We've had three rehab clinics ask for the same thing: a wearable pair of powered legs for people whose own legs are limp, so that they can practise walking, standing up and sitting down on crutches with a therapist beside them. Hips and knees are to be driven. The toes mustn't drag, and the shin mustn't topple forward over a limp ankle. Therapists also want to see how much of the work the patient does himself. Reckon on 100 a year.

Wearers weigh up to 85 kg, so a foot carries 850 N. Hips are 320 to 410 mm wide, hip to knee is 380 to 480 mm, and knee to ankle 320 to 420 mm. Leg lengths must change by hand, in steps of 15 mm or finer. The clinics walk people between parallel bars 700 mm apart, indoors on flat floors. Each driven joint should give 40 N m through a session and 82 N m for a moment, and reach 170 degrees a second. To sit and stride, hips need 100 degrees forward and 20 back, and knees 100. The whole thing should weigh 18 kg and run for an hour at 130 W from a 48 V battery, because our chargers are 48 V. A stumble can push 100 N sideways on a foot. The therapist may have to catch the wearer from behind, with 400 N in each hand, and must be able to stop everything at once. If the power goes, nobody may drop suddenly.

We're a small machine shop with one fitter on assembly. We won't be making moulds or dies for this.

## Design

**What a limp leg asks of the frame**

I start with the leg in the air. An 85 kg wearer's limp leg lays about 4.5 kg on a thigh cuff, 2.9 kg on a calf cuff and 2.3 kg on the foot. I let the links adjust to 490 and 430 mm. Held straight out at that length, the leg asks 9.81 × (4.5 × 0.42 + 2.9 × 0.58 + 2.3 × 0.92) = 56 N m of the hip, and the frame's own leg brings that to an estimated 87 N m. That is over the 82 N m peak, so the gait has to lift the leg with the knee bent.

In stance I take 920 N on one foot: the wearer, plus the part of the frame that the crutches don't bear. At 6 degrees of flexion the longest leg's knee lies 24 mm off the line from hip to ankle, which asks 22 N m. The lasting 40 N m is reached near 11 degrees and the peak near 22. The stance leg therefore stays nearly straight. Rising from a chair is harder: with the knees 200 mm ahead of the load, 425 N on each asks 85 N m. The wearer must help with his arms.

Two more cases size the structure. A 100 N stumble acts 0.99 m below the hip, so 99 N m bends the leg sideways. Standing on the front of the foot puts 920 N at 152 mm ahead of the ankle, or 140 N m.

**Holding on to the pelvis**

The hips' torque must react on the trunk. A shoulder frame would give it a long lever, but it adds mass high up and gets in the way of crutches. I use a back plate, a hollowed back pad and a waist belt. The belt pulls 131.5 mm above the hip, so 82 N m makes 620 N a side. A 300 × 120 mm pad with well-rounded corners spreads both sides' pull at 37 kPa at the peak and 18 kPa at 40 N m. Wearers who can't feel their skin could get sores from that, so the clinics must tell me what it may bear, or the pad must grow.

Two arms of 50 × 10 mm 7075 slide in slots cut through the back plate, and M6 screws clamp them to a beam in front of it. They set 340 to 430 mm between the hip plates, which leaves 10 mm a side for clothes.

**A drive that fits between the bars**

At the widest setting the bars leave 135 mm outside each hip plate's inner face. A planetary gearmotor on the axis stacks its stages behind one another, and a motor laid along the thigh sits where the length adjustment must go. I choose a frameless 60 × 10 mm motor behind a size 20 strain wave set of 120 to 1. The joint then ends 93.5 mm from the hip plate's inner face. The same drive serves hips and knees, so the shop makes 400 alike.

The motor's 0.5 N m gives 0.5 × 120 × 0.7 = 42 N m, and the gear is rated at 40. The peak asks 82 / (120 × 0.7) = 0.98 N m, about twice the lasting figure, for a moment. The gear cup's eight M3 screws sit only 12 mm from the axis. At 3 kN each and a friction of 0.15 they would hold 43 N m, so a friction shim of 0.6 goes under the cup and raises that to 170. One crossed roller bearing, 60 × 90 × 13, takes the sideways moment: 4 × 99 / 0.075 = 5.3 kN against its 24.3 kN.

An absolute ring encoder on each output gives the joint's angle at switch-on, so nobody has to home a joint with a patient strapped in. An 8 mm pin in a curved groove is the hard stop.

Holding brakes would add mass and length four times over. Instead, a relay on each servo board shorts the motor's windings when power or the stop line goes. That damps the joint but doesn't hold it.

**One leg for every wearer**

Slotted plates with clamp screws would need a key and could slip. I use a 35 × 25 × 3 mm tube of 6061 with thirteen holes at 10 mm, and a 6 mm pin that a blue button withdraws. At the longest setting 94 mm of tube stays inside the guide. It runs on 1 mm acetal liners.

The plate that carries the tube is 5 mm thick and 44 mm wide, with a section modulus of 183 mm³. Alone, it would see 91 N m / 183 mm³ = 497 MPa in a stumble, which is about the yield of 7075. So a channel-shaped guide is screwed to it, and to the drive body through a shim, and the two bend as one deep section.

Each cuff hangs on a 1000 N force sensor. With the shortest shank the calf cuff sits 218 mm from the ankle, and the peak torque puts about 82 / 0.218 = 376 N on it.

**An ankle without a motor**

Two more drives would sit where mass costs most in the swing. A spring plunger lifts the toes instead, with an estimated 3.5 N m upright. For a limp ankle, an M12 screw stops the shin between 8 and 26 degrees of toes up. It acts 36 mm from the pin, so 140 N m becomes 3.9 kN on a 7.2 mm flat, or 95 MPa.

**Making and joining it**

At 100 a year without moulds, metal comes from plate, sheet, bar and tube. That asks for cutter radii in the pockets' corners and faces that few set-ups can reach. Most of the loaded milled pieces are 7075-T6. The back plate, its beam and the sliding tubes are 6061, as are the turned drive bodies and motor housings. Link covers, collars, heel cups and the box shell are sintered PA12, which allows snap recesses and screw bosses in one piece. Flat plastics and straps are cut by laser. Motors, gears, bearings, sensors, buckles and battery are bought.

A 7 mm cable loops from the box to each hip drive, and another passes behind each knee. They carry 48 V, 12 V, the stop line and CAN, with slack for the joints' range at the largest settings.

The fitter builds output and bearing into the drive body, closes it with the spine, then adds gear, motor, tube, guide, board and covers. The knee bracket, shank and foot follow. The pelvis and its box are built separately, and each leg goes on with eight M5 screws. A force sensor can be changed with only its cuff off. Whether one fitter can assemble 100 a year is to be timed on the first.

**Against the brief**

- Fit: met, with 340 to 430 mm at the hips, 370 to 490 and 310 to 430 mm along the leg, in 10 mm steps by hand. The pelvis width needs a key.
- Parallel bars: met by the frame as modelled, at 617 mm over the caps. The brakes that the knees need under "Power loss" will widen it, and must fit in the 41 mm left on each side. The slack knee cables bow out further, most of all on short legs, which is to be tested.
- Joint range: met at the hips, with 120 degrees forward and 30 back. The knees turn 120, but past 50 degrees the cuffs' cloth backs fold against each other, so reaching 100 on a wearer is to be tested.
- Torque and speed: the motor gives 42 N m through the gear by calculation, only 5% over the 40 and with an assumed efficiency of 0.7, so it must be measured. The heat under closed covers through a session, the 82 N m peak and the 3,400 rpm that 170 degrees a second needs are to be tested.
- Running time: met on capacity, 192 Wh / 130 W = 1.5 hours. The battery is 48 V; I need your chargers' end voltage, current and plug to see whether they suit it.
- Mass: missed. I estimate 20 kg against 18, after pocketing the plates and drives. I see no cheap way to lose the other 2 kg, so I need your answer before release: can the clinics work with 20 kg, plus the knee brakes below?
- 850 N on a foot: the foot plate's estimated 190 MPa is well under 7075's yield of about 500, but returns at every step, so its fatigue life is still to be worked out; to be tested.
- Sideways stumble: the bearing holds, at 5.3 kN against 24.3. The plate beside the tube and its guide, with their windows and screws, are yet to be calculated; the whole path up to the back plate is to be tested.
- Catching the wearer: two steel handles on the back plate; 400 N on each is to be tested.
- Stopping: missed for a loaded knee. A red button on top of the box cuts motor power at once, but until the knees have brakes, a loaded one then still sinks, as after a power loss; the cut itself is to be tested.
- Power loss: missed. I expect a loaded knee to sink at about 18 degrees a second under 75 N m, and faster as it bends and the load's lever grows, so the therapist must stay close; the rate is to be tested. That can still end in a fall, so before release both knees need brakes after all, which hold when power or the stop line goes and can be let go by hand. For a wearer who is rising from a chair, each must hold 85 / 120 = 0.71 N m on the motor's shaft, before the gear's friction helps. I still have to choose the brake, and to work out a longer shaft, the motor encoder's place behind it, a taller cover and a release that the therapist can reach. The model that follows doesn't have them yet. The hips are only damped too; I must work out how fast the trunk folds, and whether they need brakes as well.
- Toe lift and shin stop: to be tested on wearers.
- Patient's own effort: missed so far. Each of the four cuffs reports its force, but the therapist has no display yet; I must add one, which the box's computer can feed by Wi-Fi. How well the forces show the patient's share of the work is to be tested.

Two limits remain. The thigh cuff closes round 345 to 400 mm and the calf cuff round 285 to 330, so thicker legs need larger ones. Those aren't drawn yet, and I need your wearers' girths for them. At the narrowest hip setting each thigh cuff clears the middle by only 3 mm, so a larger thigh cuff needs the hips set wider.

design.py (build123d, millimetres) builds the pieces and their assembly, and ends with product, the parts list, where each made piece names the folder of its shop programs. Its other words: bodies: what moves as one, the first standing still; joins: how the copies of a body hold; joints: a tree, each at 0 in the pose drawn; stops: copies that meet at the end of a range; loops: pins that close a linkage; couples: gears, screws, belts and cables; followers: pushed along until they touch; springs: their two ends; cables: drawn only; order: each copy with the way it comes from, and how far; show: about six seconds of the product at work; slings: cloth or cord fast to two bodies; bends: pressed aside as the other moves; carries: the load of its use; yearly: how many are made in a year; spec: the ratings, loads, sizes and flows of such a product; drives: what moves each axis; tools: tool points with their payload; balances: it walks, flies, swims or balances. Part 1 of 4:

FILE: design.py
"""Lower limb rehabilitation exoskeleton: driven hips and knees, sprung ankles, telescopic thighs and shanks."""

import functools
import math
from collections import defaultdict

from build123d import *


# Each leg piece is drawn in its joint's frame: X to the rear, Y up the limb, Z outward from the face next to the wearer.
# Skeleton
THIGH, SHANK, ANKLE_HEIGHT = 400, 380, 72
HALF_WIDTH = 180
WIDTH_RANGE, THIGH_RANGE, SHANK_RANGE = (170, 215), (370, 490), (310, 430)  # for hips of 320 to 410, with 10 a side for clothes
HIP_RANGE, KNEE_RANGE, ANKLE_RANGE = (-30, 120), (0, 120), (-25, 35)  # from upright standing
LEFT_THIGH_SWING, LEFT_SHANK_SWING, RIGHT_THIGH_SWING = 34, -3.5, -14.5  # ahead of plumb
LIMB_KG = {"Thigh": 4.5, "Calf": 2.9, "Foot": 2.3}  # what the limp leg of an 85 kg wearer lays on each cuff and on the foot plate
LEFT, RIGHT = 1, -1
SIDE = {LEFT: "left", RIGHT: "right"}

# Drive, from the wearer outward
RATIO, RATED_TORQUE, PEAK_TORQUE, SPEED = 120, 40, 82, 170
PLATE_T, PLATE_R, PILOT_D, PLATE_HOLE = 8, 58, 30, (5.5, 5)
SPINE_Z, TAIL_Z, DECK_Z = 9, 11, 16
BODY_R, NECK_R, CAN_R = 57, 45, 37.5
ROLLER_BORE, ROLLER_D, ROLLER_W, ROLLER_Z = 60, 90, 13, 17
SEAL_BORE, SEAL_D, SEAL_W, SEAL_Z = 68, 80, 6, 10.8
SHOULDER_Z, NUT_THREAD, NUT_PITCH, NUT_D, NUT_Z, NUT_TOP = 34, 58, 1, 71, ROLLER_Z + ROLLER_W, 35.5
CODE_BORE, CODE_D, CODE_T, CODE_TOP = 66, 89, 1.4, 9.6
READER_SPAN, READER_Z, READER_X, READER_LEAD_D = (-54, -42, -11, 11), 10, -50.5, 7
CLAMP_GAP = 0.1  # lets the spine press the split outer ring shut
SHOULDER_CUT, BODY_HOLE_D = (47.5, 28.5, -35, 165), 7  # lightening: radius, floor, first and last angle; holes between the screws
NECK_SCALLOP, SCALLOP_W, SCALLOP_LAND, FLANGE_RECESS, FLANGE_HOLE = (39, 38.5), 14, 14, (22, 7), (9, 9)  # lightening: radius and floor; width; degrees left beside a screw; diameter and depth
CUP_Z, CUP_DEPTH, CUP_BOSS_T, CUP_BOSS_D, CUP_BORE, CUP_WASHER_T = 22, 21.3, 4.3, 32, 16, 2
SHIM_T = 0.2  # a friction shim lets the cup's eight M3 screws carry 170 N m
CUP_SEAT = CUP_Z - SHIM_T
SPLINE_D, SPLINE_W, SPLINE_Z = 70, 7.5, CUP_Z + CUP_DEPTH
WAVE_BORE, WAVE_LENGTH, KEY_Z, KEY_FLOOR = 9, 12.2, 49.5, 2.7
BODY_TOP, O_RING_DEPTH, MOTOR_FLANGE_T, CAN_TOP, TAIL_CAP_TOP = 47, 1.15, 4, 82, 84.5
FRONT_BEARING_Z, TAIL_BEARING_Z = 57, 78
STATOR_D, STATOR_BORE, STACK, STATOR_Z, END_TURNS, ROTOR_BORE, AIR_GAP = 60, 43, 10, 64.5, 4.5, 33, 0.6
SHAFT_TOP, MAGNET_D, MAGNET_T = 85.4, 6, 2.5
STOP_R, STOP_PIN_D, STOP_OVERRUN = 50.5, 8, 1.5
BOARD_T, SPACER = 1.6, 3
ENCODER_BOARD, ENCODER_HOLES = (42, 30), [(-17, 0), (17, 0)]

# Telescope
GUIDE_W, GUIDE_START, GUIDE_END, GUIDE_TOP, GUIDE_BEVEL = 44, -60, -279, 45.5, 3
GUIDE_NOSE, YOKE_R, YOKE_W, YOKE_T, YOKE_SHIM_T, YOKE_ANGLES = -56, 51.5, 11.6, 7, 0.5, (234, 261, 279, 306)
YOKE_Z = SHOULDER_Z + YOKE_SHIM_T
SLIDER_W, SLIDER_H, SLIDER_WALL, SLIDER_R, SLIDER_L = 35, 25, 3, 3, 220
SLIDER_PLAY, LINER_PLAY, LINER_T, LINER_SPAN, LINER_TAB_Y = 0.25, 0.1, 1, (-264, -70), -148
SLIDER_Z = DECK_Z + SLIDER_PLAY + SLIDER_H / 2
INDEX_FIRST, INDEX_PITCH, INDEX_COUNT, INDEX_D = 7, 10, 13, 6.1
LOCK_Y, LOCK_Z, LOCK_D, LOCK_FACE, RETAINER_X, RETAINER_Y = -192, 32, 6, 28, -8, -205
LEVER_X, LEVER_Y, LEVER_Z, LEVER_T, LEVER_TAIL, LEVER_SWING = 33, -150, 26, 12, 40, 5.5
LOCK_SPRING_Y, LOCK_SPRING_X, LOCK_SPRING_L, LOCK_SPRING_D, LOCK_SPRING_WIRE = -124, 23, 16, 6, 0.8
BUTTON_X, BUTTON_Y, BUTTON_SIZE, STEM_Y, STEM_SIZE = 42, -119, (12, 48, 7), -119, (4, 16)
BUTTON_GAP, STEM_DEPTH, BUTTON_SCREW_Z = 0.6, 5.5, 3
TANG_L, TANG_SCREWS, LEAD_X, LEAD_WAY = 45, (12, 29), 5.7, (4.6, 6)
GIB_Y = -264
GIB_PAD, GIB_SEAT = (29, 22, 5.5), 0.85
MOUTH_W, MOUTH_SCREWS, SPINE_SINK = 46, [(x, -274.5) for x in (-20.2, 20.2)], 2.5
GUIDE_WINDOW, SPINE_WINDOW = (-10, 10, -226, -144, 8.5), (-12, 12, -180, -142, 8.5)
GUIDE_SCREWS = [(x, y) for x in (-22, 22) for y in (-68, -100, -172, -222)]
GUIDE_DOWELS = [(x, -163) for x in (-22, 22)]
SERVO_BOARD, SERVO_CENTRE, SERVO_Y, SERVO_POST, THERMAL_PAD = (44, 136), (0, 8), -138, 2.6, (36, 30, 3)
SERVO_HOLES = [(x, y) for x in (-15, 15) for y in (-54, 38)]
SERVO_PLUGS = {"bus A": (-14, 70), "motor": (0, 70), "bus B": (14, 70), "encoder": (-16, -38), "joint": (-6, -55), "sensor": (16, -38)}

# Link covers
DRUM_R, DRUM_TOP, CAP_R, CAP_RIM, CAP_RISE, WALL = 61, 90, 48.5, 2, 3.5, 2
COVER_END, COVER_TOP, CROWN_R, SHOULDER_R, COLLAR_L = -232, 70, 110, 8, 10
FIN_TOP, FIN_EDGE_R = 48, 4
THIGH_FIN = [(20, 20), (20, -227), (44, -223, 6), (47, -200, 60), (47, -72, 32), (73, -46, 12), (73, 20, 5)]
SHANK_FIN = [(20, -62), (20, -220), (47, -198, 8), (47, -82, 8)]
COVER_SCREWS = [(-25.6, -207), (25.6, -207), (-26, -84), (41, -92)]
BULGE_SCREW = (67.5, -38)
INNER_COVER_SCREWS = [(-10, -135), (10, -135), (0, -186)]
CABLE_D, RELIEF_D, RELIEF_L, RELIEF_PANEL = 7, 14, 7, 2.5  # the holes pass the cables' plugs, 12.7 across the corners
HIP_ENTRY, THIGH_EXIT, KNEE_ENTRY = ((65.7, 20.5, 38), (0, 1, 0)), ((37, -226, 38), (0, -1, 0)), ((33.5, -62, 54), (1, 0, 0))

# Knee bracket, force sensors and cuffs
KNEE_BLOCK_TOP, KNEE_BLOCK_W, FLANK_W, FLANK_SPAN, FLANK_TOP = 85, 46, 70, (60, 75), 20
FLANK_SCREWS, BLOCK_SCREWS, KNEE_DOWELS = [(-29, 67.5), (29, 67.5)], [(-10, 77), (10, 77)], [(-18.5, 79), (18.5, 79)]
BLOCK_HOLES, BLOCK_HOLE = [(-15, 68.5), (0, 70.5), (15, 68.5)], (10, 34)  # lightening
SENSOR_W, SENSOR_L, SENSOR_T, SENSOR_WEB, SENSOR_BAR, SENSOR_RELIEF, PLATFORM, SENSOR_PILOT = 44, 48, 8, (3, 8), 10, 0.5, 26, (6, 2.5)
SENSOR_BAR_SCREWS, PLATFORM_SCREWS = ([(i * x, j * y) for i in (-1, 1) for j in (-1, 1)] for x, y in ((15, 19), (8, 8)))
SENSOR_PLUG, SENSOR_SOCKET_X, SENSOR_SOCKET_DEPTH, LEAD_Y = (4, 10, 3), -5, 4, 80
THIGH_CUFF_R, CALF_CUFF_R, THIGH_CUFF_Y, CALF_CUFF_Y, CUFF_H, STRAP_H = 77, 66, 70, -92, 100, 84
PAD_T, STRAP_T, SHELL_T, GUARD_T = 8, 1.5, 3, 2
GUARD_SCREWS, GUARD_Z, GLIDE_D = [(-9, -63), (9, -63)], -1, 28
FOLD_R, LAP_OFF, LAP_L = 1.5 * STRAP_T, STRAP_T + 0.4, 85  # webbing's middle line: its radius round a bar, its distance in a lap before sewing, the lap's length
THIGH_SHELL_R, CALF_SHELL_R, SHELL_REAR = THIGH_CUFF_R - STRAP_T, CALF_CUFF_R - STRAP_T, -17  # the shells lie inside the straps
THIGH_SADDLE_T, CALF_SADDLE_T, SADDLE_FLOOR, SADDLE_H, SADDLE_BOSS_H, SADDLE_TIP, STRAP_SQUEEZE = 5, 10, 2.6, 44, 32, 36, 0.3
SHELL_SCREWS, ACCESS_D = [(angle, y) for angle in (-13, 27) for y in (-11, 11)], 8.5
THIGH_SEAM, CALF_SEAM, CUFF_TAKE_UP = 118, 94, 40  # the cuffs open at the front, and close by so many degrees
PAD_ANGLES, PAD_CURL = (-210, -20, 60, 200), 5.5  # a pad's ends slide over each other
THIGH_SHELL, THIGH_CLOSURE = (-32, 32, SHELL_REAR, 100), (-38, 38, 102, 200)  # from, to, first and last angle
CALF_SHELL, CALF_TONGUE = (-28, 28, SHELL_REAR, 104), (-28, 28, 100, 155)
BUCKLE_ANGLE, BUCKLE_W, BUCKLE_ARC, BUCKLE_SCREWS = 88, 52, 98, [(angle, y) for angle in (-37, 52) for y in (-14, 14)]

# Ankle and foot
LUG_SHOULDER, LUG_TOP, LUG_T = 19, 25, 29
ANKLE_Z = SLIDER_Z + 3.5
EYE_R, SPUR_R, SPUR_ARM, SPUR_DIP = 11, 4, 20, 10
ANKLE_PIN_D, CHEEK_T, FORK_GAP, FORK_FLOOR = 12, 6, LUG_T + 2.2, -18
BUSH_D, BUSH_L, BUSH_FLANGE, ANKLE_PIN_BORE = 14, 9, 20, (6, 42)
STOP_WALL, WELL_FLOOR, STOP_FACET, LEAN_FACE_L = 9, -49, (-40, -44.5), 13  # the lug's tail swings in a well of the bracket
LEAN_SCREW_D, LEAN_SCREW_L, LEAN_ARM, LEAN_SCREW_Z, LEAN_BALL_D, LEAN_FLAT_D = 12, 30, 36, ANKLE_Z - 9, 8.5, 7.2
LEAN_RANGE = (8, 26)  # turned in, the screw stops a limp ankle between these angles, just past the wearer's stride; it is drawn backed out
BRACKET_SPAN, CHEEK_SPAN, CHEEK_TOP = (-29, 41), (-16, 21), 14
PLUNGER_X, PLUNGER_Z, PLUNGER_BORE, PLUNGER_L, PLUNGER_CROWN, SPRING_FLOOR, ANKLE_SPRING_D, ANKLE_SPRING_WIRE = 22, ANKLE_Z + 6.8, 17, 40, 2, -56.5, 13.5, 2.2
TOE, HEEL, FOOT_W, FOOT_Z, TOE_R, TAB_R, SOLE_T, FOOT_PLATE_T = -188, 84, 104, -54, 36, 30, 4, 10
CLEAT, CLEAT_X = (24, 80, 2), (-152, 28)
FOOT_POCKETS = [(-183, -167, -28, 28, 7), (-137, -84, -45, -18, 12), (-137, -68, -13, 13, 12), (-137, -24, 18, 45, 12), (-8, 13, -18, 45, 10), (50, 78, -34, 34, 10)]
FOOT_SKIN, TAB_Z, FOOT_SCREWS = 2, 41, [(x, z) for x in (-22, 34) for z in (21, 34)]
HEEL_SCREWS = [(x, y) for x in (-14, 44) for y in (-28, 28)]
HEEL_W, HEEL_WALL, HEEL_BOSS, STRAP_PIVOT, HEEL_HOLES = 105, 4, 3, (-15, 33), [(9, 24), (27, 22)]
INSTEP_R = HEEL_W / 2 + HEEL_WALL + HEEL_BOSS
INSTEP_LEG, INSTEP_T, INSTEP_W, INSTEP_END_W, INSTEP_TAPER, INSTEP_LEAN, INSTEP_PAD_T, INSTEP_PAD_ARC = 15, 2, 48, 18, 60, 49, 5, (-50, 50)
FOOT_BUCKLE_ANGLE, INSTEP_HOLES = 38, (-62, -47)
INSTEP_SEAM, FOOT_BUCKLE_SCREWS = 42, [(-8, 0), (16, 0)]  # the strap opens under its buckle

# Pelvis; the back pieces are drawn with X across, Y up and Z to the rear
TRUSS_Z, TRUSS_SPAN, TRUSS_FOOT, TRUSS_TOP, HIP_PLATE_TOP = 18, (-30, 65), 70, 163, 94
TRUSS_SCREWS = [(x, 86.5) for x in (-20, -2, 16, 34)]
BELT_BAR, BELT_Y, BELT_W = (16, 24), 131.5, 38
BELT_TAIL, BELT_BUCKLE_REACH, BELT_BUCKLE_T, BELT_PAD = 120, 33, 4.6, (300, 120, 55)  # drawn short and slack; let out, the belt closes round a trunk 280 deep
BELT_PLATE_T, BELT_PLATE_INSET, BELT_SAG, SAG_Z, SAG_R = 3, 4, 30, 5, 10
ARM_Y, ARM_H, ARM_T, ARM_Z, ARM_TIP, ARM_REACH, ARM_CORNER = 124, 50, 10, 26, 31, 145, 24
CLAMP_SPAN, CLAMP_H, CLAMP_T, CLAMP_PIN_X, CLAMP_RIB = (30, 65), 72, 15, 38, (12, 4)
CLAMP_SCREWS, CLAMP_GRUB = [(x, ARM_Y + y) for x in (47.5, 59) for y in (-30.5, 30.5)], (55, 114)
BACK_X, BACK_W, BACK_H, BACK_T, BEAM_H, BEAM_T = 146, 280, 160, 10, 80, 10
EDGE_HOLES, EDGE_HOLE = (60, 41, -44, -70), (3.3, 4)
BEAM_SCREWS = [(x, y) for x in (-118, -70, 70, 118) for y in (-33, 33)]
BEAM_DOWELS = [(0, -30), (0, 30)]
WIDTH_SCREW_X, WIDTH_SCREW_Y = 132, 13
HANDLE_X, HANDLE_ENDS, HANDLE_D, HANDLE_WALL, HANDLE_STUB, HANDLE_REACH, HANDLE_SPLAY, HANDLE_BEND = 133, (50, -61), 10, 2.5, 24, 48, 47, 15
BACK_PAD_T, BACK_PAD_HOLLOW = 36, 10
HANGER_X, HANGER_W, HANGER_END = 42, 25, -255
BEAM_WINDOW_H, HANGER_RELIEF = 36, 2
SLING_Y, SLING_H, SLING_T, SLING_FLAT, SLING_R, SLING_ARC, SLING_TAIL = -218, 98, 5, 110, 70, 65, 28
BOX_W, BOX_FLOOR, BOX_ROOF, BOX_DEPTH, BOX_SLOPE, BOX_R, BOX_WALL = 250, -78, 79, 91, 10, 35, 3
VENT_Z, VENT_Y, VENT_PITCH, VENT_COUNT = 49, 22, 6, 5
JACK_AT, POWER_AT, STOP_BUTTON_Z, SOCKET_X, SOCKET_Z = (6, 33), (-3, 53), 67, 94, 23
CHASSIS_T, CHASSIS_W, CHASSIS_SPAN, FLANGE_W, SHELF_L, ROOF_L, BEND_R = 1.5, 224, (-69, 69), 170, 63, 28, 1.5
SHELL_SCREW_X, SHELF_NUT, ROOF_NUT, SHELL_SINK = 79.5, 55, 19, 1.5  # the battery slides out between the nuts
CHASSIS_SCREWS, BATTERY_SCREWS = [(-88, 36), (88, 36)], [(-89, -45), (89, -45)]
BATTERY, BATTERY_STRAP_W, BATTERY_STRAP_L = (150, 72, 46), 30, 196
POWER_BOARD, POWER_BOARD_AT, COMPUTER, COMPUTER_AT, BOARD_INSET, STANDOFF = (116, 56), (-50, 36), (86, 55), (62, 36), 4, 8
BATTERY_SOCKETS = {"switch": (-50, 23), "charge": (-30, 23)}
POWER_PLUGS = {"battery": (-20, -21), "left": (8, -21), "right": (30, -21), "stop": (46, -8), "computer": (36, 21)}
DOWELS = {"Stop pin": (STOP_PIN_D, 12), "Retaining dowel": (5, 8), "Guide dowel": (3, 10), "Knee dowel": (4, 12), "Beam dowel": (5, 16)}

DOWEL_PRESS, DOWEL_SLIP, BEARING_PRESS = 0.02, 0.05, 0.01  # on the diameter
PITCH = {2.5: 0.45, 3: 0.5, 4: 0.7, 5: 0.8, 6: 1, 8: 1.25, 12: 1.75}
CLEAR = {2.5: 2.7, 3: 3.4, 4: 4.5, 5: 5.5, 6: 6.6}
COUNTERBORE = {3: 6, 4: 8, 5: 9.5, 6: 11}
UP, DOWN, FOOTWARD = (0, 0, 1), (0, 0, -1), (0, -1, 0)
STAND = (Align.CENTER, Align.CENTER, Align.MIN)
HANG = (Align.CENTER, Align.CENTER, Align.MAX)


def sin(angle):
    return math.sin(math.radians(angle))


def cos(angle):
    return math.cos(math.radians(angle))


def bolt_circle(d, count, start=0):
    return [(d / 2 * cos(start + 360 * k / count), d / 2 * sin(start + 360 * k / count)) for k in range(count)]


def corner_holes(size, centre=(0, 0)):
    return [(centre[0] + i * (size[0] / 2 - BOARD_INSET), centre[1] + j * (size[1] / 2 - BOARD_INSET)) for i in (-1, 1) for j in (-1, 1)]


def sensor_screws(y):
    return [(x, y + along) for x, along in SENSOR_BAR_SCREWS]


OUTPUT_SCREWS, FLANGE_HOLES = (bolt_circle(48, 8, start) for start in (22.5, 0))
BODY_SCREWS, PLATE_HOLES = bolt_circle(104, 8, 22.5), bolt_circle(70, 12)
CUP_SCREWS, SPLINE_SCREWS = bolt_circle(24, 8), bolt_circle(62, 12)  # size 20 strain wave cup set
MOTOR_SCREWS, TAIL_SCREWS = bolt_circle(82, 6), bolt_circle(67.5, 4, 45)
YOKE_SCREWS, READER_SCREWS = [(YOKE_R * cos(a), YOKE_R * sin(a)) for a in YOKE_ANGLES], [(READER_X, -7.5), (READER_X, 7.5)]
BODY_HOLES, HUB_HOLES = [(YOKE_R * cos(45 * k + a), YOKE_R * sin(45 * k + a)) for k in range(4) for a in (-10, 0, 10)], bolt_circle(23, 6)
HIP_HEIGHT = THIGH * cos(LEFT_THIGH_SWING) + SHANK * cos(LEFT_SHANK_SWING) + ANKLE_HEIGHT
RIGHT_SHANK_SWING = -math.degrees(math.acos((HIP_HEIGHT - ANKLE_HEIGHT - THIGH * cos(RIGHT_THIGH_SWING)) / SHANK))
SWING = {LEFT: (LEFT_THIGH_SWING, LEFT_SHANK_SWING), RIGHT: (RIGHT_THIGH_SWING, RIGHT_SHANK_SWING)}
FORK_IN, FORK_OUT = ANKLE_Z - FORK_GAP / 2 - CHEEK_T, ANKLE_Z + FORK_GAP / 2 + CHEEK_T
PIN_LIFT = round((LEVER_Y - LOCK_Y) * sin(LEVER_SWING), 2)
TREAD = SOLE_T + FOOT_PLATE_T
SHELF_Y, ROOF_Y = BOX_FLOOR + BOX_WALL, BOX_ROOF - BOX_WALL / cos(BOX_SLOPE)
ROOF = Plane((0, ROOF_Y, BACK_T), (-1, 0, 0), (0, cos(BOX_SLOPE), sin(BOX_SLOPE)))  # the inside of the box's roof, Y to the rear


# Features

def path(corners, closed=False):
    """Edges through corners (x, y), each rounded by its third number."""
    points, edges, last = [Vector(*c[:2]) for c in corners], [], None
    for k, (point, corner) in enumerate(zip(points, corners)):
        enter = leave = point
        if len(corner) > 2:
            back, on = (points[k - 1] - point).normalized(), (points[(k + 1) % len(points)] - point).normalized()
            half = back.get_angle(on) / 2
            enter, leave = (point + way * corner[2] * cos(half) / sin(half) for way in (back, on))
        if last is None:
            first = enter
        else:
            edges.append(Edge.make_line(last, enter))
        if len(corner) > 2:
            edges.append(Edge.make_three_point_arc(enter, point + (back + on).normalized() * corner[2] * (1 / sin(half) - 1), leave))
        last = leave
    return Wire(edges + [Edge.make_line(last, first)] if closed else edges)


def outline(*corners):
    """A face inside corners (x, y) or (x, y, radius)."""
    area = sum(a[0] * b[1] - b[0] * a[1] for a, b in zip(corners, corners[1:] + corners[:1]))
    return Face(path(corners if area > 0 else corners[::-1], closed=True))


def span(x0, x1, y0, y1, *radius):
    return outline((x0, y0, *radius), (x1, y0, *radius), (x1, y1, *radius), (x0, y1, *radius))


def pad(face, start, end, plane=Plane.XY, mode=Mode.ADD):
    """Extrudes a face between two heights over a plane."""
    extrude(plane.offset(start) * face, amount=end - start, dir=plane.z_dir, mode=mode)


def pocket(face, start, end, plane=Plane.XY):
    pad(face, start, end, plane, Mode.SUBTRACT)


def turn(*profile, mode=Mode.ADD):
    """Revolves a profile of (radius, z) about Z."""
    revolve(Plane.XZ * outline(*profile), Axis.Z, mode=mode)


def ring(bore_d, d, start, end, mode=Mode.ADD):
    turn((bore_d / 2, start), (d / 2, start), (d / 2, end), (bore_d / 2, end), mode=mode)


def at(points, z):
    return [(x, y, z) for x, y in points]


def bore(mouths, way, d, depth, lead=0):
    """Holes from their mouths along a way, with a 45 degree lead-in."""
    with Locations(*[Plane(mouth, z_dir=way) for mouth in mouths]):
        Cylinder(d / 2, depth, align=STAND, mode=Mode.SUBTRACT)
        if lead:
            Cone(d / 2 + lead, d / 2, lead, align=STAND, mode=Mode.SUBTRACT)


def blind_thread(mouths, way, d, depth):
    bore(mouths, way, d, depth)
    bore(mouths, way, d - PITCH[d], depth + 2 * PITCH[d])


def counterbore(mouths, way, d, depth):
    bore(mouths, way, CLEAR[d], depth)
    bore(mouths, way, COUNTERBORE[d], d + 0.4)


def countersink(mouths, way, d, depth):
    bore(mouths, way, CLEAR[d], depth, lead=1.12 * d + 0.1 - CLEAR[d] / 2)  # ISO 10642 head, 0.1 below the face


def radial(angle):
    return Vector(-sin(angle), 0, cos(angle))


def band(inner, outer, y0, y1, start, end, centre=(0, 0, 0), mode=Mode.ADD):
    """Part of a tube along Y; angles run from +Z toward -X."""
    revolve(Plane(centre, radial(start), radial(start + 90)) * span(inner, outer, y0, y1), Axis(centre, (0, -1, 0)), end - start, mode=mode)


def webbing(line, width):
    """A strap along a middle line of corners (x, y, radius), with its width along Z."""
    ways = [(Vector(b[:2]) - Vector(a[:2])).normalized() for a, b in zip(line, line[1:])]

    def side(off):
        for (x, y, *radius), before, after in zip(line, ways[:1] + ways, ways + ways[-1:]):
            mitre = (before + after) * off / (1 + before.dot(after))
            yield x - mitre.Y, y + mitre.X, *[r - off * math.copysign(1, before.cross(after).Z) for r in radius]

    with BuildPart() as strap:
        pad(outline(*side(STRAP_T / 2), *list(side(-STRAP_T / 2))[::-1]), -width / 2, width / 2)
    return strap.part


def mirrored(part, about=Plane.YZ):
    return mirror(part, about=about)


FROM_ABOVE = Plane((0, 0, 0), (1, 0, 0), (0, -1, 0))  # sketches in (x, z); heights run along -Y


# Drive

ROLLER_SEAT, FRONT_SEAT, TAIL_SEAT = ((d + BEARING_PRESS) / 2 for d in (ROLLER_BORE, 12, 10))  # k5 for the crossed rollers, m5 for the 6901 and the 6800
BODY_OUTSIDE = [(BODY_R - 0.5, DECK_Z + CLAMP_GAP), (BODY_R, DECK_Z + 0.6), (BODY_R, SHOULDER_Z - 0.5), (BODY_R - 0.5, SHOULDER_Z), (NECK_R + 0.5, SHOULDER_Z), (NECK_R, SHOULDER_Z + 0.5),
                (NECK_R, BODY_TOP - 0.5), (NECK_R - 0.5, BODY_TOP)]
BODY_INSIDE = [(ROLLER_D / 2 + 0.3, DECK_Z + CLAMP_GAP), (ROLLER_D / 2, DECK_Z + 0.4), (ROLLER_D / 2, ROLLER_Z + ROLLER_W), (40, ROLLER_Z + ROLLER_W), (40, 36), (27, 36), (27, SPLINE_Z),
               (SPLINE_D / 2, SPLINE_Z), (SPLINE_D / 2, BODY_TOP - O_RING_DEPTH), (37, BODY_TOP - O_RING_DEPTH), (37, BODY_TOP)]
FLANGE_GROOVE = (56.6, NUT_Z - 0.5, NUT_Z + 1.5)  # relief of the nut's thread
FLANGE_OUTSIDE = [(PILOT_D / 2 - 0.5, 5), (PILOT_D / 2 - 0.02, 5.5), (PILOT_D / 2 - 0.02, PLATE_T), (CODE_BORE / 2 - 0.3, PLATE_T), (CODE_BORE / 2 - 0.02, PLATE_T + 0.3), (CODE_BORE / 2 - 0.02, CODE_TOP),
                  (SEAL_BORE / 2 - 0.4, CODE_TOP), (SEAL_BORE / 2, CODE_TOP + 1), (SEAL_BORE / 2, ROLLER_Z), (ROLLER_SEAT, ROLLER_Z), (ROLLER_SEAT, FLANGE_GROOVE[1] - 0.6),
                  (ROLLER_BORE / 2 - 0.3, FLANGE_GROOVE[1]), (NUT_THREAD / 2, FLANGE_GROOVE[1]), (NUT_THREAD / 2, NUT_TOP - 0.6), (NUT_THREAD / 2 - 0.6, NUT_TOP)]
FLANGE_INSIDE = [(0, 17), (CUP_BORE / 2, 17), (CUP_BORE / 2, CUP_SEAT - 0.3), (CUP_BORE / 2 + 0.3, CUP_SEAT), (26.5, CUP_SEAT), (26.5, NUT_TOP)]
NUT_OUTSIDE = [(NUT_D / 2 - 0.5, NUT_Z), (NUT_D / 2, NUT_Z + 0.5), (NUT_D / 2, NUT_TOP)]
HOUSING_OUTSIDE = [(NECK_R - 0.5, BODY_TOP), (NECK_R, BODY_TOP + 0.5), (NECK_R, BODY_TOP + MOTOR_FLANGE_T), (CAN_R, BODY_TOP + MOTOR_FLANGE_T), (CAN_R, CAN_TOP)]
HOUSING_WAIST = (66, 58.5, 72)  # diameter, from, to
HOUSING_INSIDE = [(SPLINE_D / 2 + 0.3, BODY_TOP), (SPLINE_D / 2, BODY_TOP + 0.3), (SPLINE_D / 2, FRONT_BEARING_Z - 1), (10.75, FRONT_BEARING_Z - 1), (10.75, FRONT_BEARING_Z), (11.996, FRONT_BEARING_Z),
                  (11.996, 62.7), (12.3, 63), (29.2, 63), (29.2, STATOR_Z), (STATOR_D / 2 + 0.025, STATOR_Z), (STATOR_D / 2 + 0.025, CAN_TOP - 0.3), (STATOR_D / 2 + 0.3, CAN_TOP)]
TAIL_OUTSIDE = [(13, TAIL_BEARING_Z), (13, 80.5), (STATOR_D / 2 - 0.3, 80.5), (STATOR_D / 2, 80.8), (STATOR_D / 2, CAN_TOP), (CAN_R, CAN_TOP), (CAN_R, TAIL_CAP_TOP - 0.3), (CAN_R - 0.3, TAIL_CAP_TOP)]
TAIL_INSIDE = [(9.8, TAIL_BEARING_Z), (9.5, TAIL_BEARING_Z + 0.3), (9.5, TAIL_BEARING_Z + 5.3), (8, TAIL_BEARING_Z + 5.3), (8, TAIL_CAP_TOP)]
SHAFT_OUTSIDE = [(4, SPLINE_Z + 0.3), (WAVE_BORE / 2 - 0.005, SPLINE_Z + 0.8), (WAVE_BORE / 2 - 0.005, SPLINE_Z + WAVE_LENGTH), (5.7, SPLINE_Z + WAVE_LENGTH), (FRONT_SEAT, SPLINE_Z + WAVE_LENGTH + 0.3),
                 (FRONT_SEAT, FRONT_BEARING_Z + 6), (7.5, FRONT_BEARING_Z + 6), (7.5, 66), (16, 66), (ROTOR_BORE / 2 - 0.015, 66.5), (ROTOR_BORE / 2 - 0.015, STATOR_Z + STACK + 2), (17.5, STATOR_Z + STACK + 2),
                 (17.5, 77.5), (6.25, 77.5), (6.25, TAIL_BEARING_Z), (TAIL_SEAT, TAIL_BEARING_Z), (TAIL_SEAT, SHAFT_TOP - 0.4), (4.6, SHAFT_TOP)]
SHAFT_INSIDE = [(0, SHAFT_TOP - MAGNET_T), (MAGNET_D / 2 + 0.025, SHAFT_TOP - MAGNET_T), (MAGNET_D / 2 + 0.025, SHAFT_TOP)]
WASHER_TOP = CUP_Z + CUP_BOSS_T + CUP_WASHER_T
WASHER_OUTSIDE = [(CUP_BORE / 2 - 0.5, 18), (CUP_BORE / 2 - 0.015, 18.5), (CUP_BORE / 2 - 0.015, CUP_Z + CUP_BOSS_T), (CUP_BOSS_D / 2, CUP_Z + CUP_BOSS_T), (CUP_BOSS_D / 2, WASHER_TOP)]
WASHER_INSIDE = [(6, 18), (6, WASHER_TOP)]


def scallops(screws, r, start, end):
    """Cuts a ring back to a radius between its screws."""
    pitch = 360 / len(screws)
    with BuildSketch(mode=Mode.PRIVATE) as cuts:
        for x, y in screws:
            angle = math.degrees(math.atan2(y, x)) % 360
            SlotArc(Edge.make_circle(r + SCALLOP_W / 2, start_angle=angle + SCALLOP_LAND, end_angle=angle + pitch - SCALLOP_LAND), SCALLOP_W)
    pocket(cuts.sketch, start, end)


def make_drive_body():
    with BuildPart() as body:
        turn(*BODY_OUTSIDE, *BODY_INSIDE[::-1])
        blind_thread(at(BODY_SCREWS, DECK_Z + CLAMP_GAP), UP, 4, 9)
        bore(at(SPLINE_SCREWS, SPLINE_Z), DOWN, 3, 8)
        blind_thread(at(MOTOR_SCREWS, BODY_TOP), DOWN, 3, 7)
        blind_thread(at(YOKE_SCREWS, SHOULDER_Z), DOWN, 5, 10)
        blind_thread(at(READER_SCREWS, DECK_Z + CLAMP_GAP), UP, 2.5, 5)
        bore([(READER_X, 0, SHOULDER_Z)], DOWN, READER_LEAD_D, SHOULDER_Z)
        with BuildSketch(Plane.XY.offset(SHOULDER_CUT[1])):
            SlotArc(Edge.make_circle(SHOULDER_CUT[0] + 7, start_angle=SHOULDER_CUT[2], end_angle=SHOULDER_CUT[3]), 14)
        extrude(amount=SHOULDER_Z - SHOULDER_CUT[1], mode=Mode.SUBTRACT)
        bore(at(BODY_HOLES, SHOULDER_Z), DOWN, BODY_HOLE_D, SHOULDER_Z)
        scallops(MOTOR_SCREWS, *NECK_SCALLOP, BODY_TOP)
    return body.part


def make_output_flange():
    with BuildPart() as flange:
        turn((0, FLANGE_OUTSIDE[0][1]), *FLANGE_OUTSIDE, *FLANGE_INSIDE[::-1])
        ring(FLANGE_GROOVE[0], ROLLER_D, *FLANGE_GROOVE[1:], mode=Mode.SUBTRACT)
        ring(CUP_BOSS_D, 52, CUP_Z - 1, CUP_Z, mode=Mode.SUBTRACT)  # room for the cup's diaphragm
        blind_thread(at(OUTPUT_SCREWS, PLATE_T), UP, 5, 9)
        blind_thread(at(CUP_SCREWS, CUP_SEAT), DOWN, 3, 7)
        bore([(0, 0, FLANGE_OUTSIDE[0][1])], UP, *FLANGE_RECESS)
        bore(at(FLANGE_HOLES, PLATE_T), UP, *FLANGE_HOLE)
    return flange.part


def make_bearing_nut():
    """Clamps the inner ring of the crossed rollers against the flange's shoulder; it is set with thread lock."""
    with BuildPart() as nut:
        turn((NUT_THREAD / 2, NUT_Z), *NUT_OUTSIDE, (NUT_THREAD / 2, NUT_TOP))
        bore(at(bolt_circle(64.5, 4), NUT_TOP), DOWN, 3.2, 3.5)  # for a pin spanner
    return nut.part


def make_cup_washer():
    with BuildPart() as washer:
        turn(*WASHER_OUTSIDE, *WASHER_INSIDE[::-1])
        bore(at(CUP_SCREWS, WASHER_TOP), DOWN, CLEAR[3], CUP_WASHER_T)
    return washer.part


def make_motor_housing():
    with BuildPart() as housing:
        turn(*HOUSING_OUTSIDE, *HOUSING_INSIDE[::-1])
        ring(HOUSING_WAIST[0], 2 * NECK_R, *HOUSING_WAIST[1:], mode=Mode.SUBTRACT)
        ring(30, 58.4, STATOR_Z - END_TURNS - 1, STATOR_Z, mode=Mode.SUBTRACT)  # room for the end turns
        pocket(span(-4.5, 4.5, -CAN_R - 1, -25), CAN_TOP - 5, CAN_TOP)  # way out for the phase leads
        bore(at(MOTOR_SCREWS, BODY_TOP), UP, CLEAR[3], MOTOR_FLANGE_T)
        blind_thread(at(TAIL_SCREWS, CAN_TOP), DOWN, 3, 7)
        scallops(TAIL_SCREWS, HOUSING_WAIST[0] / 2 + 0.1, HOUSING_WAIST[2], CAN_TOP)
    return housing.part


def make_tail_cap():
    with BuildPart() as cap:
        turn(*TAIL_OUTSIDE, *TAIL_INSIDE[::-1])
        bore(at(TAIL_SCREWS, TAIL_CAP_TOP), DOWN, CLEAR[3], 4)
        bore(at(ENCODER_HOLES, TAIL_CAP_TOP), DOWN, 2.5, 4)
    return cap.part


def make_rotor_shaft():
    with BuildPart() as shaft:
        turn((0, SHAFT_OUTSIDE[0][1]), *SHAFT_OUTSIDE, *SHAFT_INSIDE[::-1])
        blind_thread([(0, 0, SHAFT_OUTSIDE[0][1])], UP, 3, 8)
        bore(at(HUB_HOLES, TAIL_BEARING_Z), DOWN, 7, 13)  # lightens the hub
        with BuildSketch(Plane((0, KEY_FLOOR, KEY_Z), (0, 0, 1), (0, 1, 0))):  # DIN 6885 key 3 x 3 x 8
            SlotOverall(8, 3)
        extrude(amount=3, mode=Mode.SUBTRACT)
    return shaft.part


def make_encoder_board():
    with BuildPart() as board:
        Box(*ENCODER_BOARD, BOARD_T, align=STAND)
        bore(at(ENCODER_HOLES, 0), UP, CLEAR[2.5], BOARD_T)
    return board.part


def make_servo_board():
    with BuildPart() as board:
        with Locations(SERVO_CENTRE):
            Box(*SERVO_BOARD, BOARD_T, align=STAND)
        bore(at(SERVO_HOLES, 0), UP, 3.2, BOARD_T)
        bore([(x, y + 1.3, 0) for x, y in (SERVO_PLUGS["bus A"], SERVO_PLUGS["bus B"])], UP, 3, BOARD_T)  # pegs of the bus sockets
    return board.part


# Telescope and length lock

def gib_outline(y=0, play=0):
    width, length, r = GIB_PAD
    return span(-width / 2 - play, width / 2 + play, y - length / 2 - play, y + length / 2 + play, r + play)


def make_gib_pad():
    """It lies in a seat at the mouth, and takes the slider's sideways load: 1000 N at the longest settings, or 1.7 MPa."""
    with BuildPart() as gib:
        pad(gib_outline(), 0, LINER_T)
        bore([(0, 0, 0)], UP, CLEAR[4], LINER_T)
    return gib.part


def make_spine():
    half = GUIDE_W / 2
    edge = [(half + 4.2, -45), (half + 4.2, -72, 4), (half, -77, 4.5)]
    for top, bottom, below in ((-96, -104, half), (-158, -175, half), (-217, -225, MOUTH_W / 2)):  # screw lobes
        edge += [(half, top + 4.2, 4.5), (half + 4.2, top, 4), (half + 4.2, bottom, 4), (below, bottom - (half + 4.2 - below), 4.5)]
    edge.append((MOUTH_W / 2, GUIDE_END))
    with BuildPart() as spine:
        pad(outline(*edge, *[(-x, *rest) for x, *rest in edge[::-1]]), TAIL_Z, DECK_Z)
        ring(0, 2 * BODY_R, TAIL_Z, DECK_Z)
        fillet([e for e in spine.edges().filter_by(Axis.Z) if abs(math.hypot(e.center().X, e.center().Y) - BODY_R) < 0.01 and e.center().Y < -1], 4.5)
        ring(0, 2 * BODY_R, SPINE_Z, TAIL_Z)
        turn((0, DECK_Z), (ROLLER_D / 2 - 0.02, DECK_Z), (ROLLER_D / 2 - 0.02, ROLLER_Z), (0, ROLLER_Z))  # spigot on the bearing's outer ring
        bore([(0, 0, ROLLER_Z)], DOWN, SEAL_D, ROLLER_Z - SEAL_Z, lead=0.5)
        bore([(0, 0, SPINE_Z)], UP, SEAL_D - 4, SEAL_Z - SPINE_Z)
        bore([(0, 0, SPINE_Z)], UP, CODE_D + 1, READER_Z - SPINE_Z)  # room for the code ring
        pocket(span(*[v + 0.4 * k for v, k in zip(READER_SPAN, (-1, 1, -1, 1))], 4.3), SPINE_Z, ROLLER_Z)  # and for its read head
        pocket(span(*SPINE_WINDOW), TAIL_Z, DECK_Z)
        pocket(gib_outline(GIB_Y, LINER_PLAY), DECK_Z - GIB_SEAT, DECK_Z)
        for x, y in MOUTH_SCREWS:  # their heads lie in the corners
            pocket(span(x - math.copysign(3.3, x), 2 * x, 2 * GUIDE_END, y + 3.3, 3.3), TAIL_Z, TAIL_Z + SPINE_SINK)
        counterbore(at(BODY_SCREWS, SPINE_Z), UP, 4, 7)
        bore(at(GUIDE_SCREWS + MOUTH_SCREWS + [(side * (SLIDER_W / 2 + LINER_PLAY + LINER_T / 2), LINER_TAB_Y) for side in (-1, 1)], TAIL_Z), UP, CLEAR[3], 5)
        bore(at(GUIDE_SCREWS, TAIL_Z), UP, COUNTERBORE[3], SPINE_SINK)
        bore([(0, -STOP_R, SPINE_Z)], UP, STOP_PIN_D - DOWEL_PRESS, 7)
        bore(at(GUIDE_DOWELS, TAIL_Z), UP, 3 - DOWEL_PRESS, 5)
        bore([(RETAINER_X, RETAINER_Y, TAIL_Z)], UP, 5 - DOWEL_PRESS, 5)
        bore(at(INNER_COVER_SCREWS, TAIL_Z), UP, 3, 5)
        bore(at([(0, GIB_Y), *GUARD_SCREWS, *sensor_screws(CALF_CUFF_Y)], TAIL_Z), UP, 4, 5)
    return spine.part


def yoke_seat():
    with BuildSketch(mode=Mode.PRIVATE) as seat:
        SlotArc(Edge.make_circle(YOKE_R, start_angle=YOKE_ANGLES[0], end_angle=YOKE_ANGLES[-1]), YOKE_W)
    return seat.face()


def make_yoke_shim():
    """Chosen in steps of 0.05 at assembly, so that the guide seats on spine and drive body at once."""
    with BuildPart() as shim:
        pad(yoke_seat(), 0, YOKE_SHIM_T)
        bore(at(YOKE_SCREWS, 0), UP, CLEAR[5], YOKE_SHIM_T)
    return shim.part


@functools.cache
def make_guide_left():
    """Its yoke is screwed to the drive body, so that guide and spine carry the leg's sideways bending as one deep section."""
    half, board_z = GUIDE_W / 2, GUIDE_TOP + SERVO_POST
    roof, lined = SLIDER_Z + SLIDER_H / 2 + SLIDER_PLAY, SLIDER_W / 2 + LINER_PLAY + LINER_T
    stop_x = LEVER_X + 4 * cos(LEVER_SWING) - (LEVER_TAIL - 1) * sin(LEVER_SWING) - 1  # where the lever's tail lands
    posts = [(x, SERVO_Y + y) for x, y in SERVO_HOLES]
    rim = YOKE_R + YOKE_W / 2
    web = [(half, GUIDE_START - 2), (half, GUIDE_START + 2, 4.5), (rim * cos(YOKE_ANGLES[-1]), rim * sin(YOKE_ANGLES[-1])), *YOKE_SCREWS[:1:-1]]
    with BuildPart() as guide:
        pad(span(-half, half, GUIDE_END, GUIDE_NOSE), DECK_Z, GUIDE_TOP)
        chamfer(guide.edges().filter_by(Axis.Y).group_by(Axis.Z)[-1], GUIDE_BEVEL)
        pocket(span(-half, half, GUIDE_START, GUIDE_NOSE), DECK_Z, YOKE_Z)
        pad(yoke_seat(), YOKE_Z, YOKE_Z + YOKE_T)
        pad(outline(*web, *[(-x, *rest) for x, *rest in web[::-1]]), YOKE_Z, YOKE_Z + YOKE_T)
        bore(at(YOKE_SCREWS, YOKE_Z), UP, CLEAR[5], YOKE_T)
        for side in (-1, 1):  # screw lobes; the last runs on to the mouth
            for top, bottom, below, end in ((-66, -70, half, -76), (-98, -102, half, -108), (-161, -174, half, -180), (-220, -224, MOUTH_W / 2, GUIDE_END)):
                lobe = [(20, top + 5.8), (half, top + 5.8), (half, top + 3.8, 4.5), (half + 3.8, top, 4), (half + 3.8, bottom, 4), (below, bottom - (half + 3.8 - below), 4.5), (below, end), (20, end)]
                pad(outline(*[(side * x, *rest) for x, *rest in lobe]), DECK_Z, LEVER_Z)
        pad(outline((20, -92), (half, -92), (half, -94.2, 4.5), (stop_x, -105, 4), (stop_x, LOCK_SPRING_Y + 7, 2.5), (26, LOCK_SPRING_Y + 7, 3.3), (26, LOCK_SPRING_Y - 5, 2), (half, LOCK_SPRING_Y - 9, 4.5),
                    (half, LOCK_SPRING_Y - 11), (20, LOCK_SPRING_Y - 11)), DECK_Z, LEVER_Z + LEVER_T)  # lever stop and spring seat
        pad(outline((20, LEVER_Y + 12), (half, LEVER_Y + 12), (half, LEVER_Y + 6.5, 4.5), (LEVER_X + 6.5, LEVER_Y + 6.5, 6), (LEVER_X + 6.5, LEVER_Y - 6.5, 6), (half, LEVER_Y - 6.5)), DECK_Z, LEVER_Z)  # pivot lug
        pad(outline((20, LEVER_Y), (LEVER_X, LEVER_Y), (LEVER_X, LEVER_Y - 6.5), (half + 3.8, LEVER_Y - 6.5, 4.5), (half + 3.8, -168), (20, -168)), DECK_Z, LEVER_Z)
        pad(outline((20, LOCK_Y + 11), (half, LOCK_Y + 11), (half, LOCK_Y + 6, 4.5), (LOCK_FACE, LOCK_Y + 6), (LOCK_FACE, LOCK_Y - 6), (half, LOCK_Y - 6, 4.5), (half, LOCK_Y - 11), (20, LOCK_Y - 11)), DECK_Z, LEVER_Z + LEVER_T)
        with Locations(*at(posts, GUIDE_TOP)):
            Cylinder(3, SERVO_POST, align=STAND)
        pocket(span(-lined + 0.8, lined - 0.8, GUIDE_END, LINER_SPAN[1]), DECK_Z, roof)
        pocket(span(-lined, lined, LINER_SPAN[1], GUIDE_START), DECK_Z, YOKE_Z)
        pocket(span(-lined, lined, LINER_SPAN[0] - 5.6, GUIDE_START - 2, 5.5), DECK_Z, roof)
        pocket(span(*GUIDE_WINDOW), roof, GUIDE_TOP)
        pocket(gib_outline(GIB_Y, LINER_PLAY), roof, roof + GIB_SEAT)
        bore([(LOCK_FACE, LOCK_Y, LOCK_Z)], (-1, 0, 0), LOCK_D, 12, lead=0.3)
        bore([(26, LOCK_SPRING_Y, LOCK_Z)], (-1, 0, 0), LOCK_SPRING_D + 0.6, 26 - LOCK_SPRING_X)
        blind_thread(at(GUIDE_SCREWS + MOUTH_SCREWS, DECK_Z), UP, 3, 7.2)
        bore(at(GUIDE_DOWELS, DECK_Z), UP, 3 + DOWEL_SLIP, 6, lead=0.3)
        bore(at(GUIDE_DOWELS, DECK_Z), UP, 2.8, 7)
        bore([(LEVER_X, LEVER_Y, DECK_Z)], UP, 5, LEVER_Z - DECK_Z)
        bore(at(posts, board_z), DOWN, 3, 8)
        bore([(0, GIB_Y, GUIDE_TOP)], DOWN, 4, 5)
    return guide.part


def make_guide_right():
    return mirrored(make_guide_left())


def make_liner():
    with BuildPart() as liner:
        pad(span(*LINER_SPAN, 0, SLIDER_H), 0, LINER_T)
        pad(span(LINER_TAB_Y - 1.45, LINER_TAB_Y + 1.45, -4, 0), 0, LINER_T)  # keys it to the spine
        bore([(LOCK_Y, LOCK_Z - DECK_Z, 0)], UP, LOCK_D + 2, LINER_T)
    return liner.part


def make_slider():
    stroke = THIGH_RANGE[1] - THIGH_RANGE[0]
    first = SLIDER_L - INDEX_FIRST
    with BuildPart() as slider:
        pad(span(-SLIDER_W / 2, SLIDER_W / 2, -SLIDER_H / 2, SLIDER_H / 2, SLIDER_R), -SLIDER_L, 0, FROM_ABOVE)
        pocket(span(SLIDER_WALL - SLIDER_W / 2, SLIDER_W / 2 - SLIDER_WALL, SLIDER_WALL - SLIDER_H / 2, SLIDER_H / 2 - SLIDER_WALL), -SLIDER_L, 0, FROM_ABOVE)
        bore([(SLIDER_W / 2, first - k * INDEX_PITCH, LOCK_Z - SLIDER_Z) for k in range(INDEX_COUNT)], (-1, 0, 0), INDEX_D, SLIDER_W)
        with BuildSketch(Plane.XY.offset(-SLIDER_H / 2)):  # the retaining dowel runs here, beside the gib screw's track
            with Locations((RETAINER_X, first + RETAINER_Y - LOCK_Y - stroke / 2)):
                SlotOverall(stroke + 5, 5.6, rotation=90)
        extrude(amount=SLIDER_WALL, mode=Mode.SUBTRACT)
        countersink([(0, y, -SLIDER_H / 2) for y in TANG_SCREWS], UP, 4, SLIDER_WALL)
    return slider.part


def tang(root):
    """The end of a knee block or ankle lug that is bonded and screwed into the slider."""
    half, low = SLIDER_W / 2 - SLIDER_WALL - 0.1, SLIDER_Z - SLIDER_H / 2 + SLIDER_WALL
    high = 2 * SLIDER_Z - low - 0.2
    neck = [(half, root), (half - 5, root, 4.4), (half - 5, root + 7, 4.4), (half, root + 12), (half, root + TANG_L - 2), (half - 1, root + TANG_L)]
    pad(outline((half, root - 1), *neck, *[(-x, *rest) for x, *rest in neck[::-1]], (-half, root - 1)), low, high)
    pocket(span(-9, 9, root + 15, root + TANG_L - 3, 6.5), high - 7, high)  # lightening pocket
    blind_thread([(0, root + y, low) for y in TANG_SCREWS], UP, 4, 8.5)

@functools.cache
def make_lock_lever_left():
    nose, low, high = LOCK_Y - LEVER_Y, LEVER_Z + 0.1, LEVER_Z + LEVER_T - 0.1
    back, tip = BUTTON_X + STEM_SIZE[0] / 2 - LEVER_X, LEVER_TAIL
    with BuildPart() as lever:
        with BuildSketch(Plane.XY.offset(low)):
            add(outline((3, tip, 1), (3, 13, 6), (-6, 4, 6), (-6, -6, 6), (-2, nose + 4, 6), (-2, nose), (2, nose), (2, nose + 4, 6), (back, 6, 20), (back, tip, 1)))
            add(outline((-2, nose + 7), (-2, nose + 3.6, 2.2), (-3.4, nose + 1, 3), (-3.4, nose - 3.4, 3.3), (3.4, nose - 3.4, 3.3), (3.4, nose + 1, 3), (2, nose + 3.6, 2.2), (2, nose + 7)))
        extrude(amount=high - low)
        with BuildSketch(Plane.XY.offset(high)):
            with Locations((BUTTON_X - LEVER_X, STEM_Y - LEVER_Y)):
                SlotOverall(STEM_SIZE[1] - 0.1, STEM_SIZE[0] - 0.1, rotation=90)
        extrude(amount=FIN_TOP + BUTTON_GAP + STEM_DEPTH - high)
        pocket(span(nose - 10, nose + 5, LOCK_Z - 2.1, LOCK_Z + 2.1, 2), -8, 8, Plane.YZ)  # fork round the pin's neck
        bore([(0, 0, high)], DOWN, 6, LEVER_T, lead=0.3)
        bore([(3, LOCK_SPRING_Y - LEVER_Y, LOCK_Z)], (1, 0, 0), LOCK_SPRING_D + 0.6, LOCK_SPRING_X + LOCK_SPRING_L - LEVER_X - 3)
    return lever.part


def make_lock_lever_right():
    return mirrored(make_lock_lever_left())


def make_lock_button():
    with BuildPart() as button:
        with BuildSketch():
            RectangleRounded(*BUTTON_SIZE[:2], 4)
        extrude(amount=BUTTON_SIZE[2])
        fillet(button.edges().group_by(Axis.Z)[-1], 2)
        with BuildSketch():
            SlotOverall(STEM_SIZE[1], STEM_SIZE[0], rotation=90)
        extrude(amount=STEM_DEPTH, mode=Mode.SUBTRACT)
        bore([(0, 0, BUTTON_SCREW_Z)], (1, 0, 0), 3, BUTTON_SIZE[0] / 2)  # set screw: the button comes off before the cover
    return button.part


LOCK_PIN_OUTSIDE = [(2.5, 14), (LOCK_D / 2 - 0.02, 14.5), (LOCK_D / 2 - 0.02, LOCK_FACE), (4, LOCK_FACE), (4, LEVER_X + 5.2), (3.7, LEVER_X + 5.5)]
LOCK_PIN_NECK = (3.6, LEVER_X - 3.55, LEVER_X + 3.55)


def make_lock_pin():
    with BuildPart() as pin:
        turn((0, LOCK_PIN_OUTSIDE[0][1]), *LOCK_PIN_OUTSIDE, (0, LOCK_PIN_OUTSIDE[-1][1]))
        ring(LOCK_PIN_NECK[0], 10, *LOCK_PIN_NECK[1:], mode=Mode.SUBTRACT)
    return pin.part


def coil(d, wire, length):
    with BuildPart() as spring:
        ring(d - 2 * wire, d, 0, length)
    return spring.part


def make_lock_spring():
    return coil(LOCK_SPRING_D, LOCK_SPRING_WIRE, LOCK_SPRING_L)


# Covers

COVER_STATIONS = range(-40, COVER_END - 1, -12)


def cover_half_width(y):
    return 28.5 + (y - COVER_END) / 95 + 7 * max(0, (y + 76) / 36) ** 2


def cover_section(y, inset, floor):
    """The crowned section of a link cover, in (x, z)."""
    half, top = cover_half_width(y) - inset, COVER_TOP - 10 * max(0, (-172 - y) / 60) ** 2 - inset
    crown, r = CROWN_R - inset, SHOULDER_R - inset
    lean = math.degrees(math.asin((half - r) / (crown - r)))
    level = top - crown + (crown - r) * cos(lean)
    a, b, c = ((half - r + r * sin(t), level + r * cos(t)) for t in (90, (90 + lean) / 2, lean))
    d, e, f = ((-x, z) for x, z in (c, b, a))
    return Wire([Edge.make_line((half, floor), a), Edge.make_three_point_arc(a, b, c), Edge.make_three_point_arc(c, (0, top), d), Edge.make_three_point_arc(d, e, f),
                 Edge.make_line(f, (-half, floor)), Edge.make_line((-half, floor), (half, floor))])


def cover_form(fin, inset):
    """Drum, shaft and fin in one solid, smaller all round by inset."""
    with BuildPart() as form:
        with BuildSketch(Plane.XY.offset(3 - inset)):
            add(outline(*fin))
            if inset:
                offset(amount=-inset)
        extrude(amount=FIN_TOP - 3)
        fillet([e for e in form.edges().group_by(Axis.Z)[-1] if e.center().X > fin[0][0] + inset + 1], FIN_EDGE_R - inset)
        add(Solid.make_loft([FROM_ABOVE.offset(-y) * cover_section(y, inset, -inset) for y in COVER_STATIONS]))
        if inset:
            pocket(span(-40, 40, COVER_END - 1, COVER_END + inset), -5, COVER_TOP)
            turn((0, -6), (DRUM_R - inset, -6), (DRUM_R - inset, DRUM_TOP - 5.5, 3), (CAP_R + 2, DRUM_TOP - 4), (0, DRUM_TOP - 4))
        else:
            turn((0, -4), (DRUM_R, -4), (DRUM_R, DRUM_TOP - 3, 5), (CAP_R + 1.5, DRUM_TOP), (0, DRUM_TOP))
    return form.part


def link_cover(fin, screws, entries):
    outside, room = cover_form(fin, 0), cover_form(fin, WALL)
    with BuildPart() as cover:
        add(outside)
        add(room, mode=Mode.SUBTRACT)
        split(bisect_by=Plane.XY.offset(TAIL_Z))
        bore([(0, 0, DRUM_TOP)], DOWN, 2 * CAP_R + 0.4, CAP_RIM)
        bore([(0, 0, DRUM_TOP)], DOWN, 2 * CAP_R - 8, 6)
        for x, y in screws:
            reach = 2.8 if abs(x) < 30 else 4.5
            pad(span(*sorted((x - math.copysign(3.1, x), x + math.copysign(reach, x))), y - 3.5, y + 3.5, 1), TAIL_Z, FIN_TOP + 1 if abs(x) < 30 else TAIL_Z + 12)
        bore(at(screws, TAIL_Z), UP, 2.3, 10)
        pocket(span(-GUIDE_W / 2 - 0.6, GUIDE_W / 2 + 0.6, COVER_END - 1, COVER_END + 3), 0, GUIDE_TOP + 0.4)
        pocket(span(-MOUTH_W / 2 - 0.6, MOUTH_W / 2 + 0.6, COVER_END - 1, COVER_END + 3), 0, LEVER_Z + 0.4)
        pocket(span(BUTTON_X - 7, BUTTON_X + 3, STEM_Y - 9, STEM_Y + 10, 1), FIN_TOP - 6, FIN_TOP + 1)  # the lever's stem swings here
        for mouth, way in entries:
            with Locations(Plane(mouth, z_dir=way)):
                Cylinder(RELIEF_D / 2 + 2.2, RELIEF_L + 1, align=HANG)
            bore([mouth], -Vector(way), RELIEF_D, RELIEF_PANEL)
            bore([Vector(mouth) - Vector(way) * RELIEF_PANEL], -Vector(way), RELIEF_D + 1.6, RELIEF_L + 1 - RELIEF_PANEL)
    return cover.part


@functools.cache
def make_thigh_cover_left():
    return link_cover(THIGH_FIN, COVER_SCREWS + [BULGE_SCREW], [HIP_ENTRY, THIGH_EXIT])


def make_thigh_cover_right():
    return mirrored(make_thigh_cover_left())


@functools.cache
def make_shank_cover_left():
    return link_cover(SHANK_FIN, COVER_SCREWS, [KNEE_ENTRY])


def make_shank_cover_right():
    return mirrored(make_shank_cover_left())


def inner_cover(fin, screws, window):
    edge = [(cover_half_width(-40), -40), (cover_half_width(-76), -60, 60), (cover_half_width(COVER_END), COVER_END)]
    with BuildPart() as cover:
        with BuildSketch():
            Circle(DRUM_R)
            add(outline(*edge, *[(-x, *rest) for x, *rest in edge[::-1]]))
            add(outline(*fin))
            Circle(BODY_R + 0.4, mode=Mode.SUBTRACT)
            if window:  # for the force sensor, its lead and the knee guard's spacers
                with Locations((0, CALF_CUFF_Y)):
                    RectangleRounded(SENSOR_W + 1, SENSOR_L + 1, 1, mode=Mode.SUBTRACT)
                with Locations((31, -86)):
                    Circle(4.3, mode=Mode.SUBTRACT)
                for x, y in GUARD_SCREWS:
                    add(span(x - 4.3, x + 4.3, CALF_CUFF_Y, y + 4.3, 4.2), mode=Mode.SUBTRACT)
        extrude(amount=TAIL_Z - SPINE_Z)
        bore(at(screws + INNER_COVER_SCREWS, 0), UP, CLEAR[3], TAIL_Z - SPINE_Z)
    return cover.part


def make_thigh_inner_cover():
    return inner_cover(THIGH_FIN, COVER_SCREWS + [BULGE_SCREW], False)


def make_shank_inner_cover():
    return inner_cover(SHANK_FIN, COVER_SCREWS, True)


def make_collar():
    half, top = GUIDE_W / 2 + 0.15, GUIDE_TOP
    with BuildPart() as collar:
        pad(Face(cover_section(COVER_END, 0, SPINE_Z - 1)), 0.3, COLLAR_L, FROM_ABOVE)
        chamfer(collar.edges().group_by(Axis.Y)[0], 1.5)
        pocket(outline((-half, TAIL_Z - 0.3), (half, TAIL_Z - 0.3), (half, top - 2.6), (half - 2.6, top), (2.6 - half, top), (-half, top - 2.6)), 0, COLLAR_L, FROM_ABOVE)
        pocket(span(-MOUTH_W / 2 - 0.3, MOUTH_W / 2 + 0.3, TAIL_Z - 0.3, LEVER_Z + 0.3), 0, COLLAR_L, FROM_ABOVE)
    return collar.part


CAP_DOME_R = (CAP_R ** 2 + CAP_RISE ** 2) / (2 * CAP_RISE)


def make_joint_cap():
    with BuildPart() as cap:
        with BuildSketch(Plane.XZ):
            with BuildLine():
                Polyline((0, CAP_RIM + CAP_RISE), (0, 0), (CAP_R, 0), (CAP_R, CAP_RIM))
                RadiusArc((0, CAP_RIM + CAP_RISE), (CAP_R, CAP_RIM), CAP_DOME_R)
            make_face()
        revolve(axis=Axis.Z)
        bore([(0, 0, 0)], UP, 70, 2.2)  # room for the encoder
        bore([(0, 0, 0)], UP, 46, 3.4)
    return cap.part


# Knee bracket and cuffs

def output_plate(stem, first, last, unloaded):
    """The disc on a drive's output, with its stem, the groove in which the stop pin runs between two angles, and a pocket between two more."""
    with BuildPart() as plate:
        with BuildSketch() as shape:
            Circle(PLATE_R)
            add(outline(*stem))
            fillet([v for v in shape.vertices() if abs(math.hypot(v.X, v.Y) - PLATE_R) < 0.01 and v.Y > 1], 7)
        extrude(amount=PLATE_T)
        with BuildSketch(Plane.XY.offset(PLATE_T)):
            SlotArc(Edge.make_circle(STOP_R, start_angle=first - STOP_OVERRUN, end_angle=last + STOP_OVERRUN), STOP_PIN_D + 0.6)
            SlotArc(Edge.make_circle(47, start_angle=unloaded[0], end_angle=unloaded[1]), 15)
        extrude(amount=-4.5, mode=Mode.SUBTRACT)
        bore([(0, 0, PLATE_T)], DOWN, PILOT_D, 3.5, lead=0.5)
        counterbore(at(OUTPUT_SCREWS, 0), UP, 5, PLATE_T)
        bore(at(PLATE_HOLES, 0), UP, *PLATE_HOLE)
    return plate.part
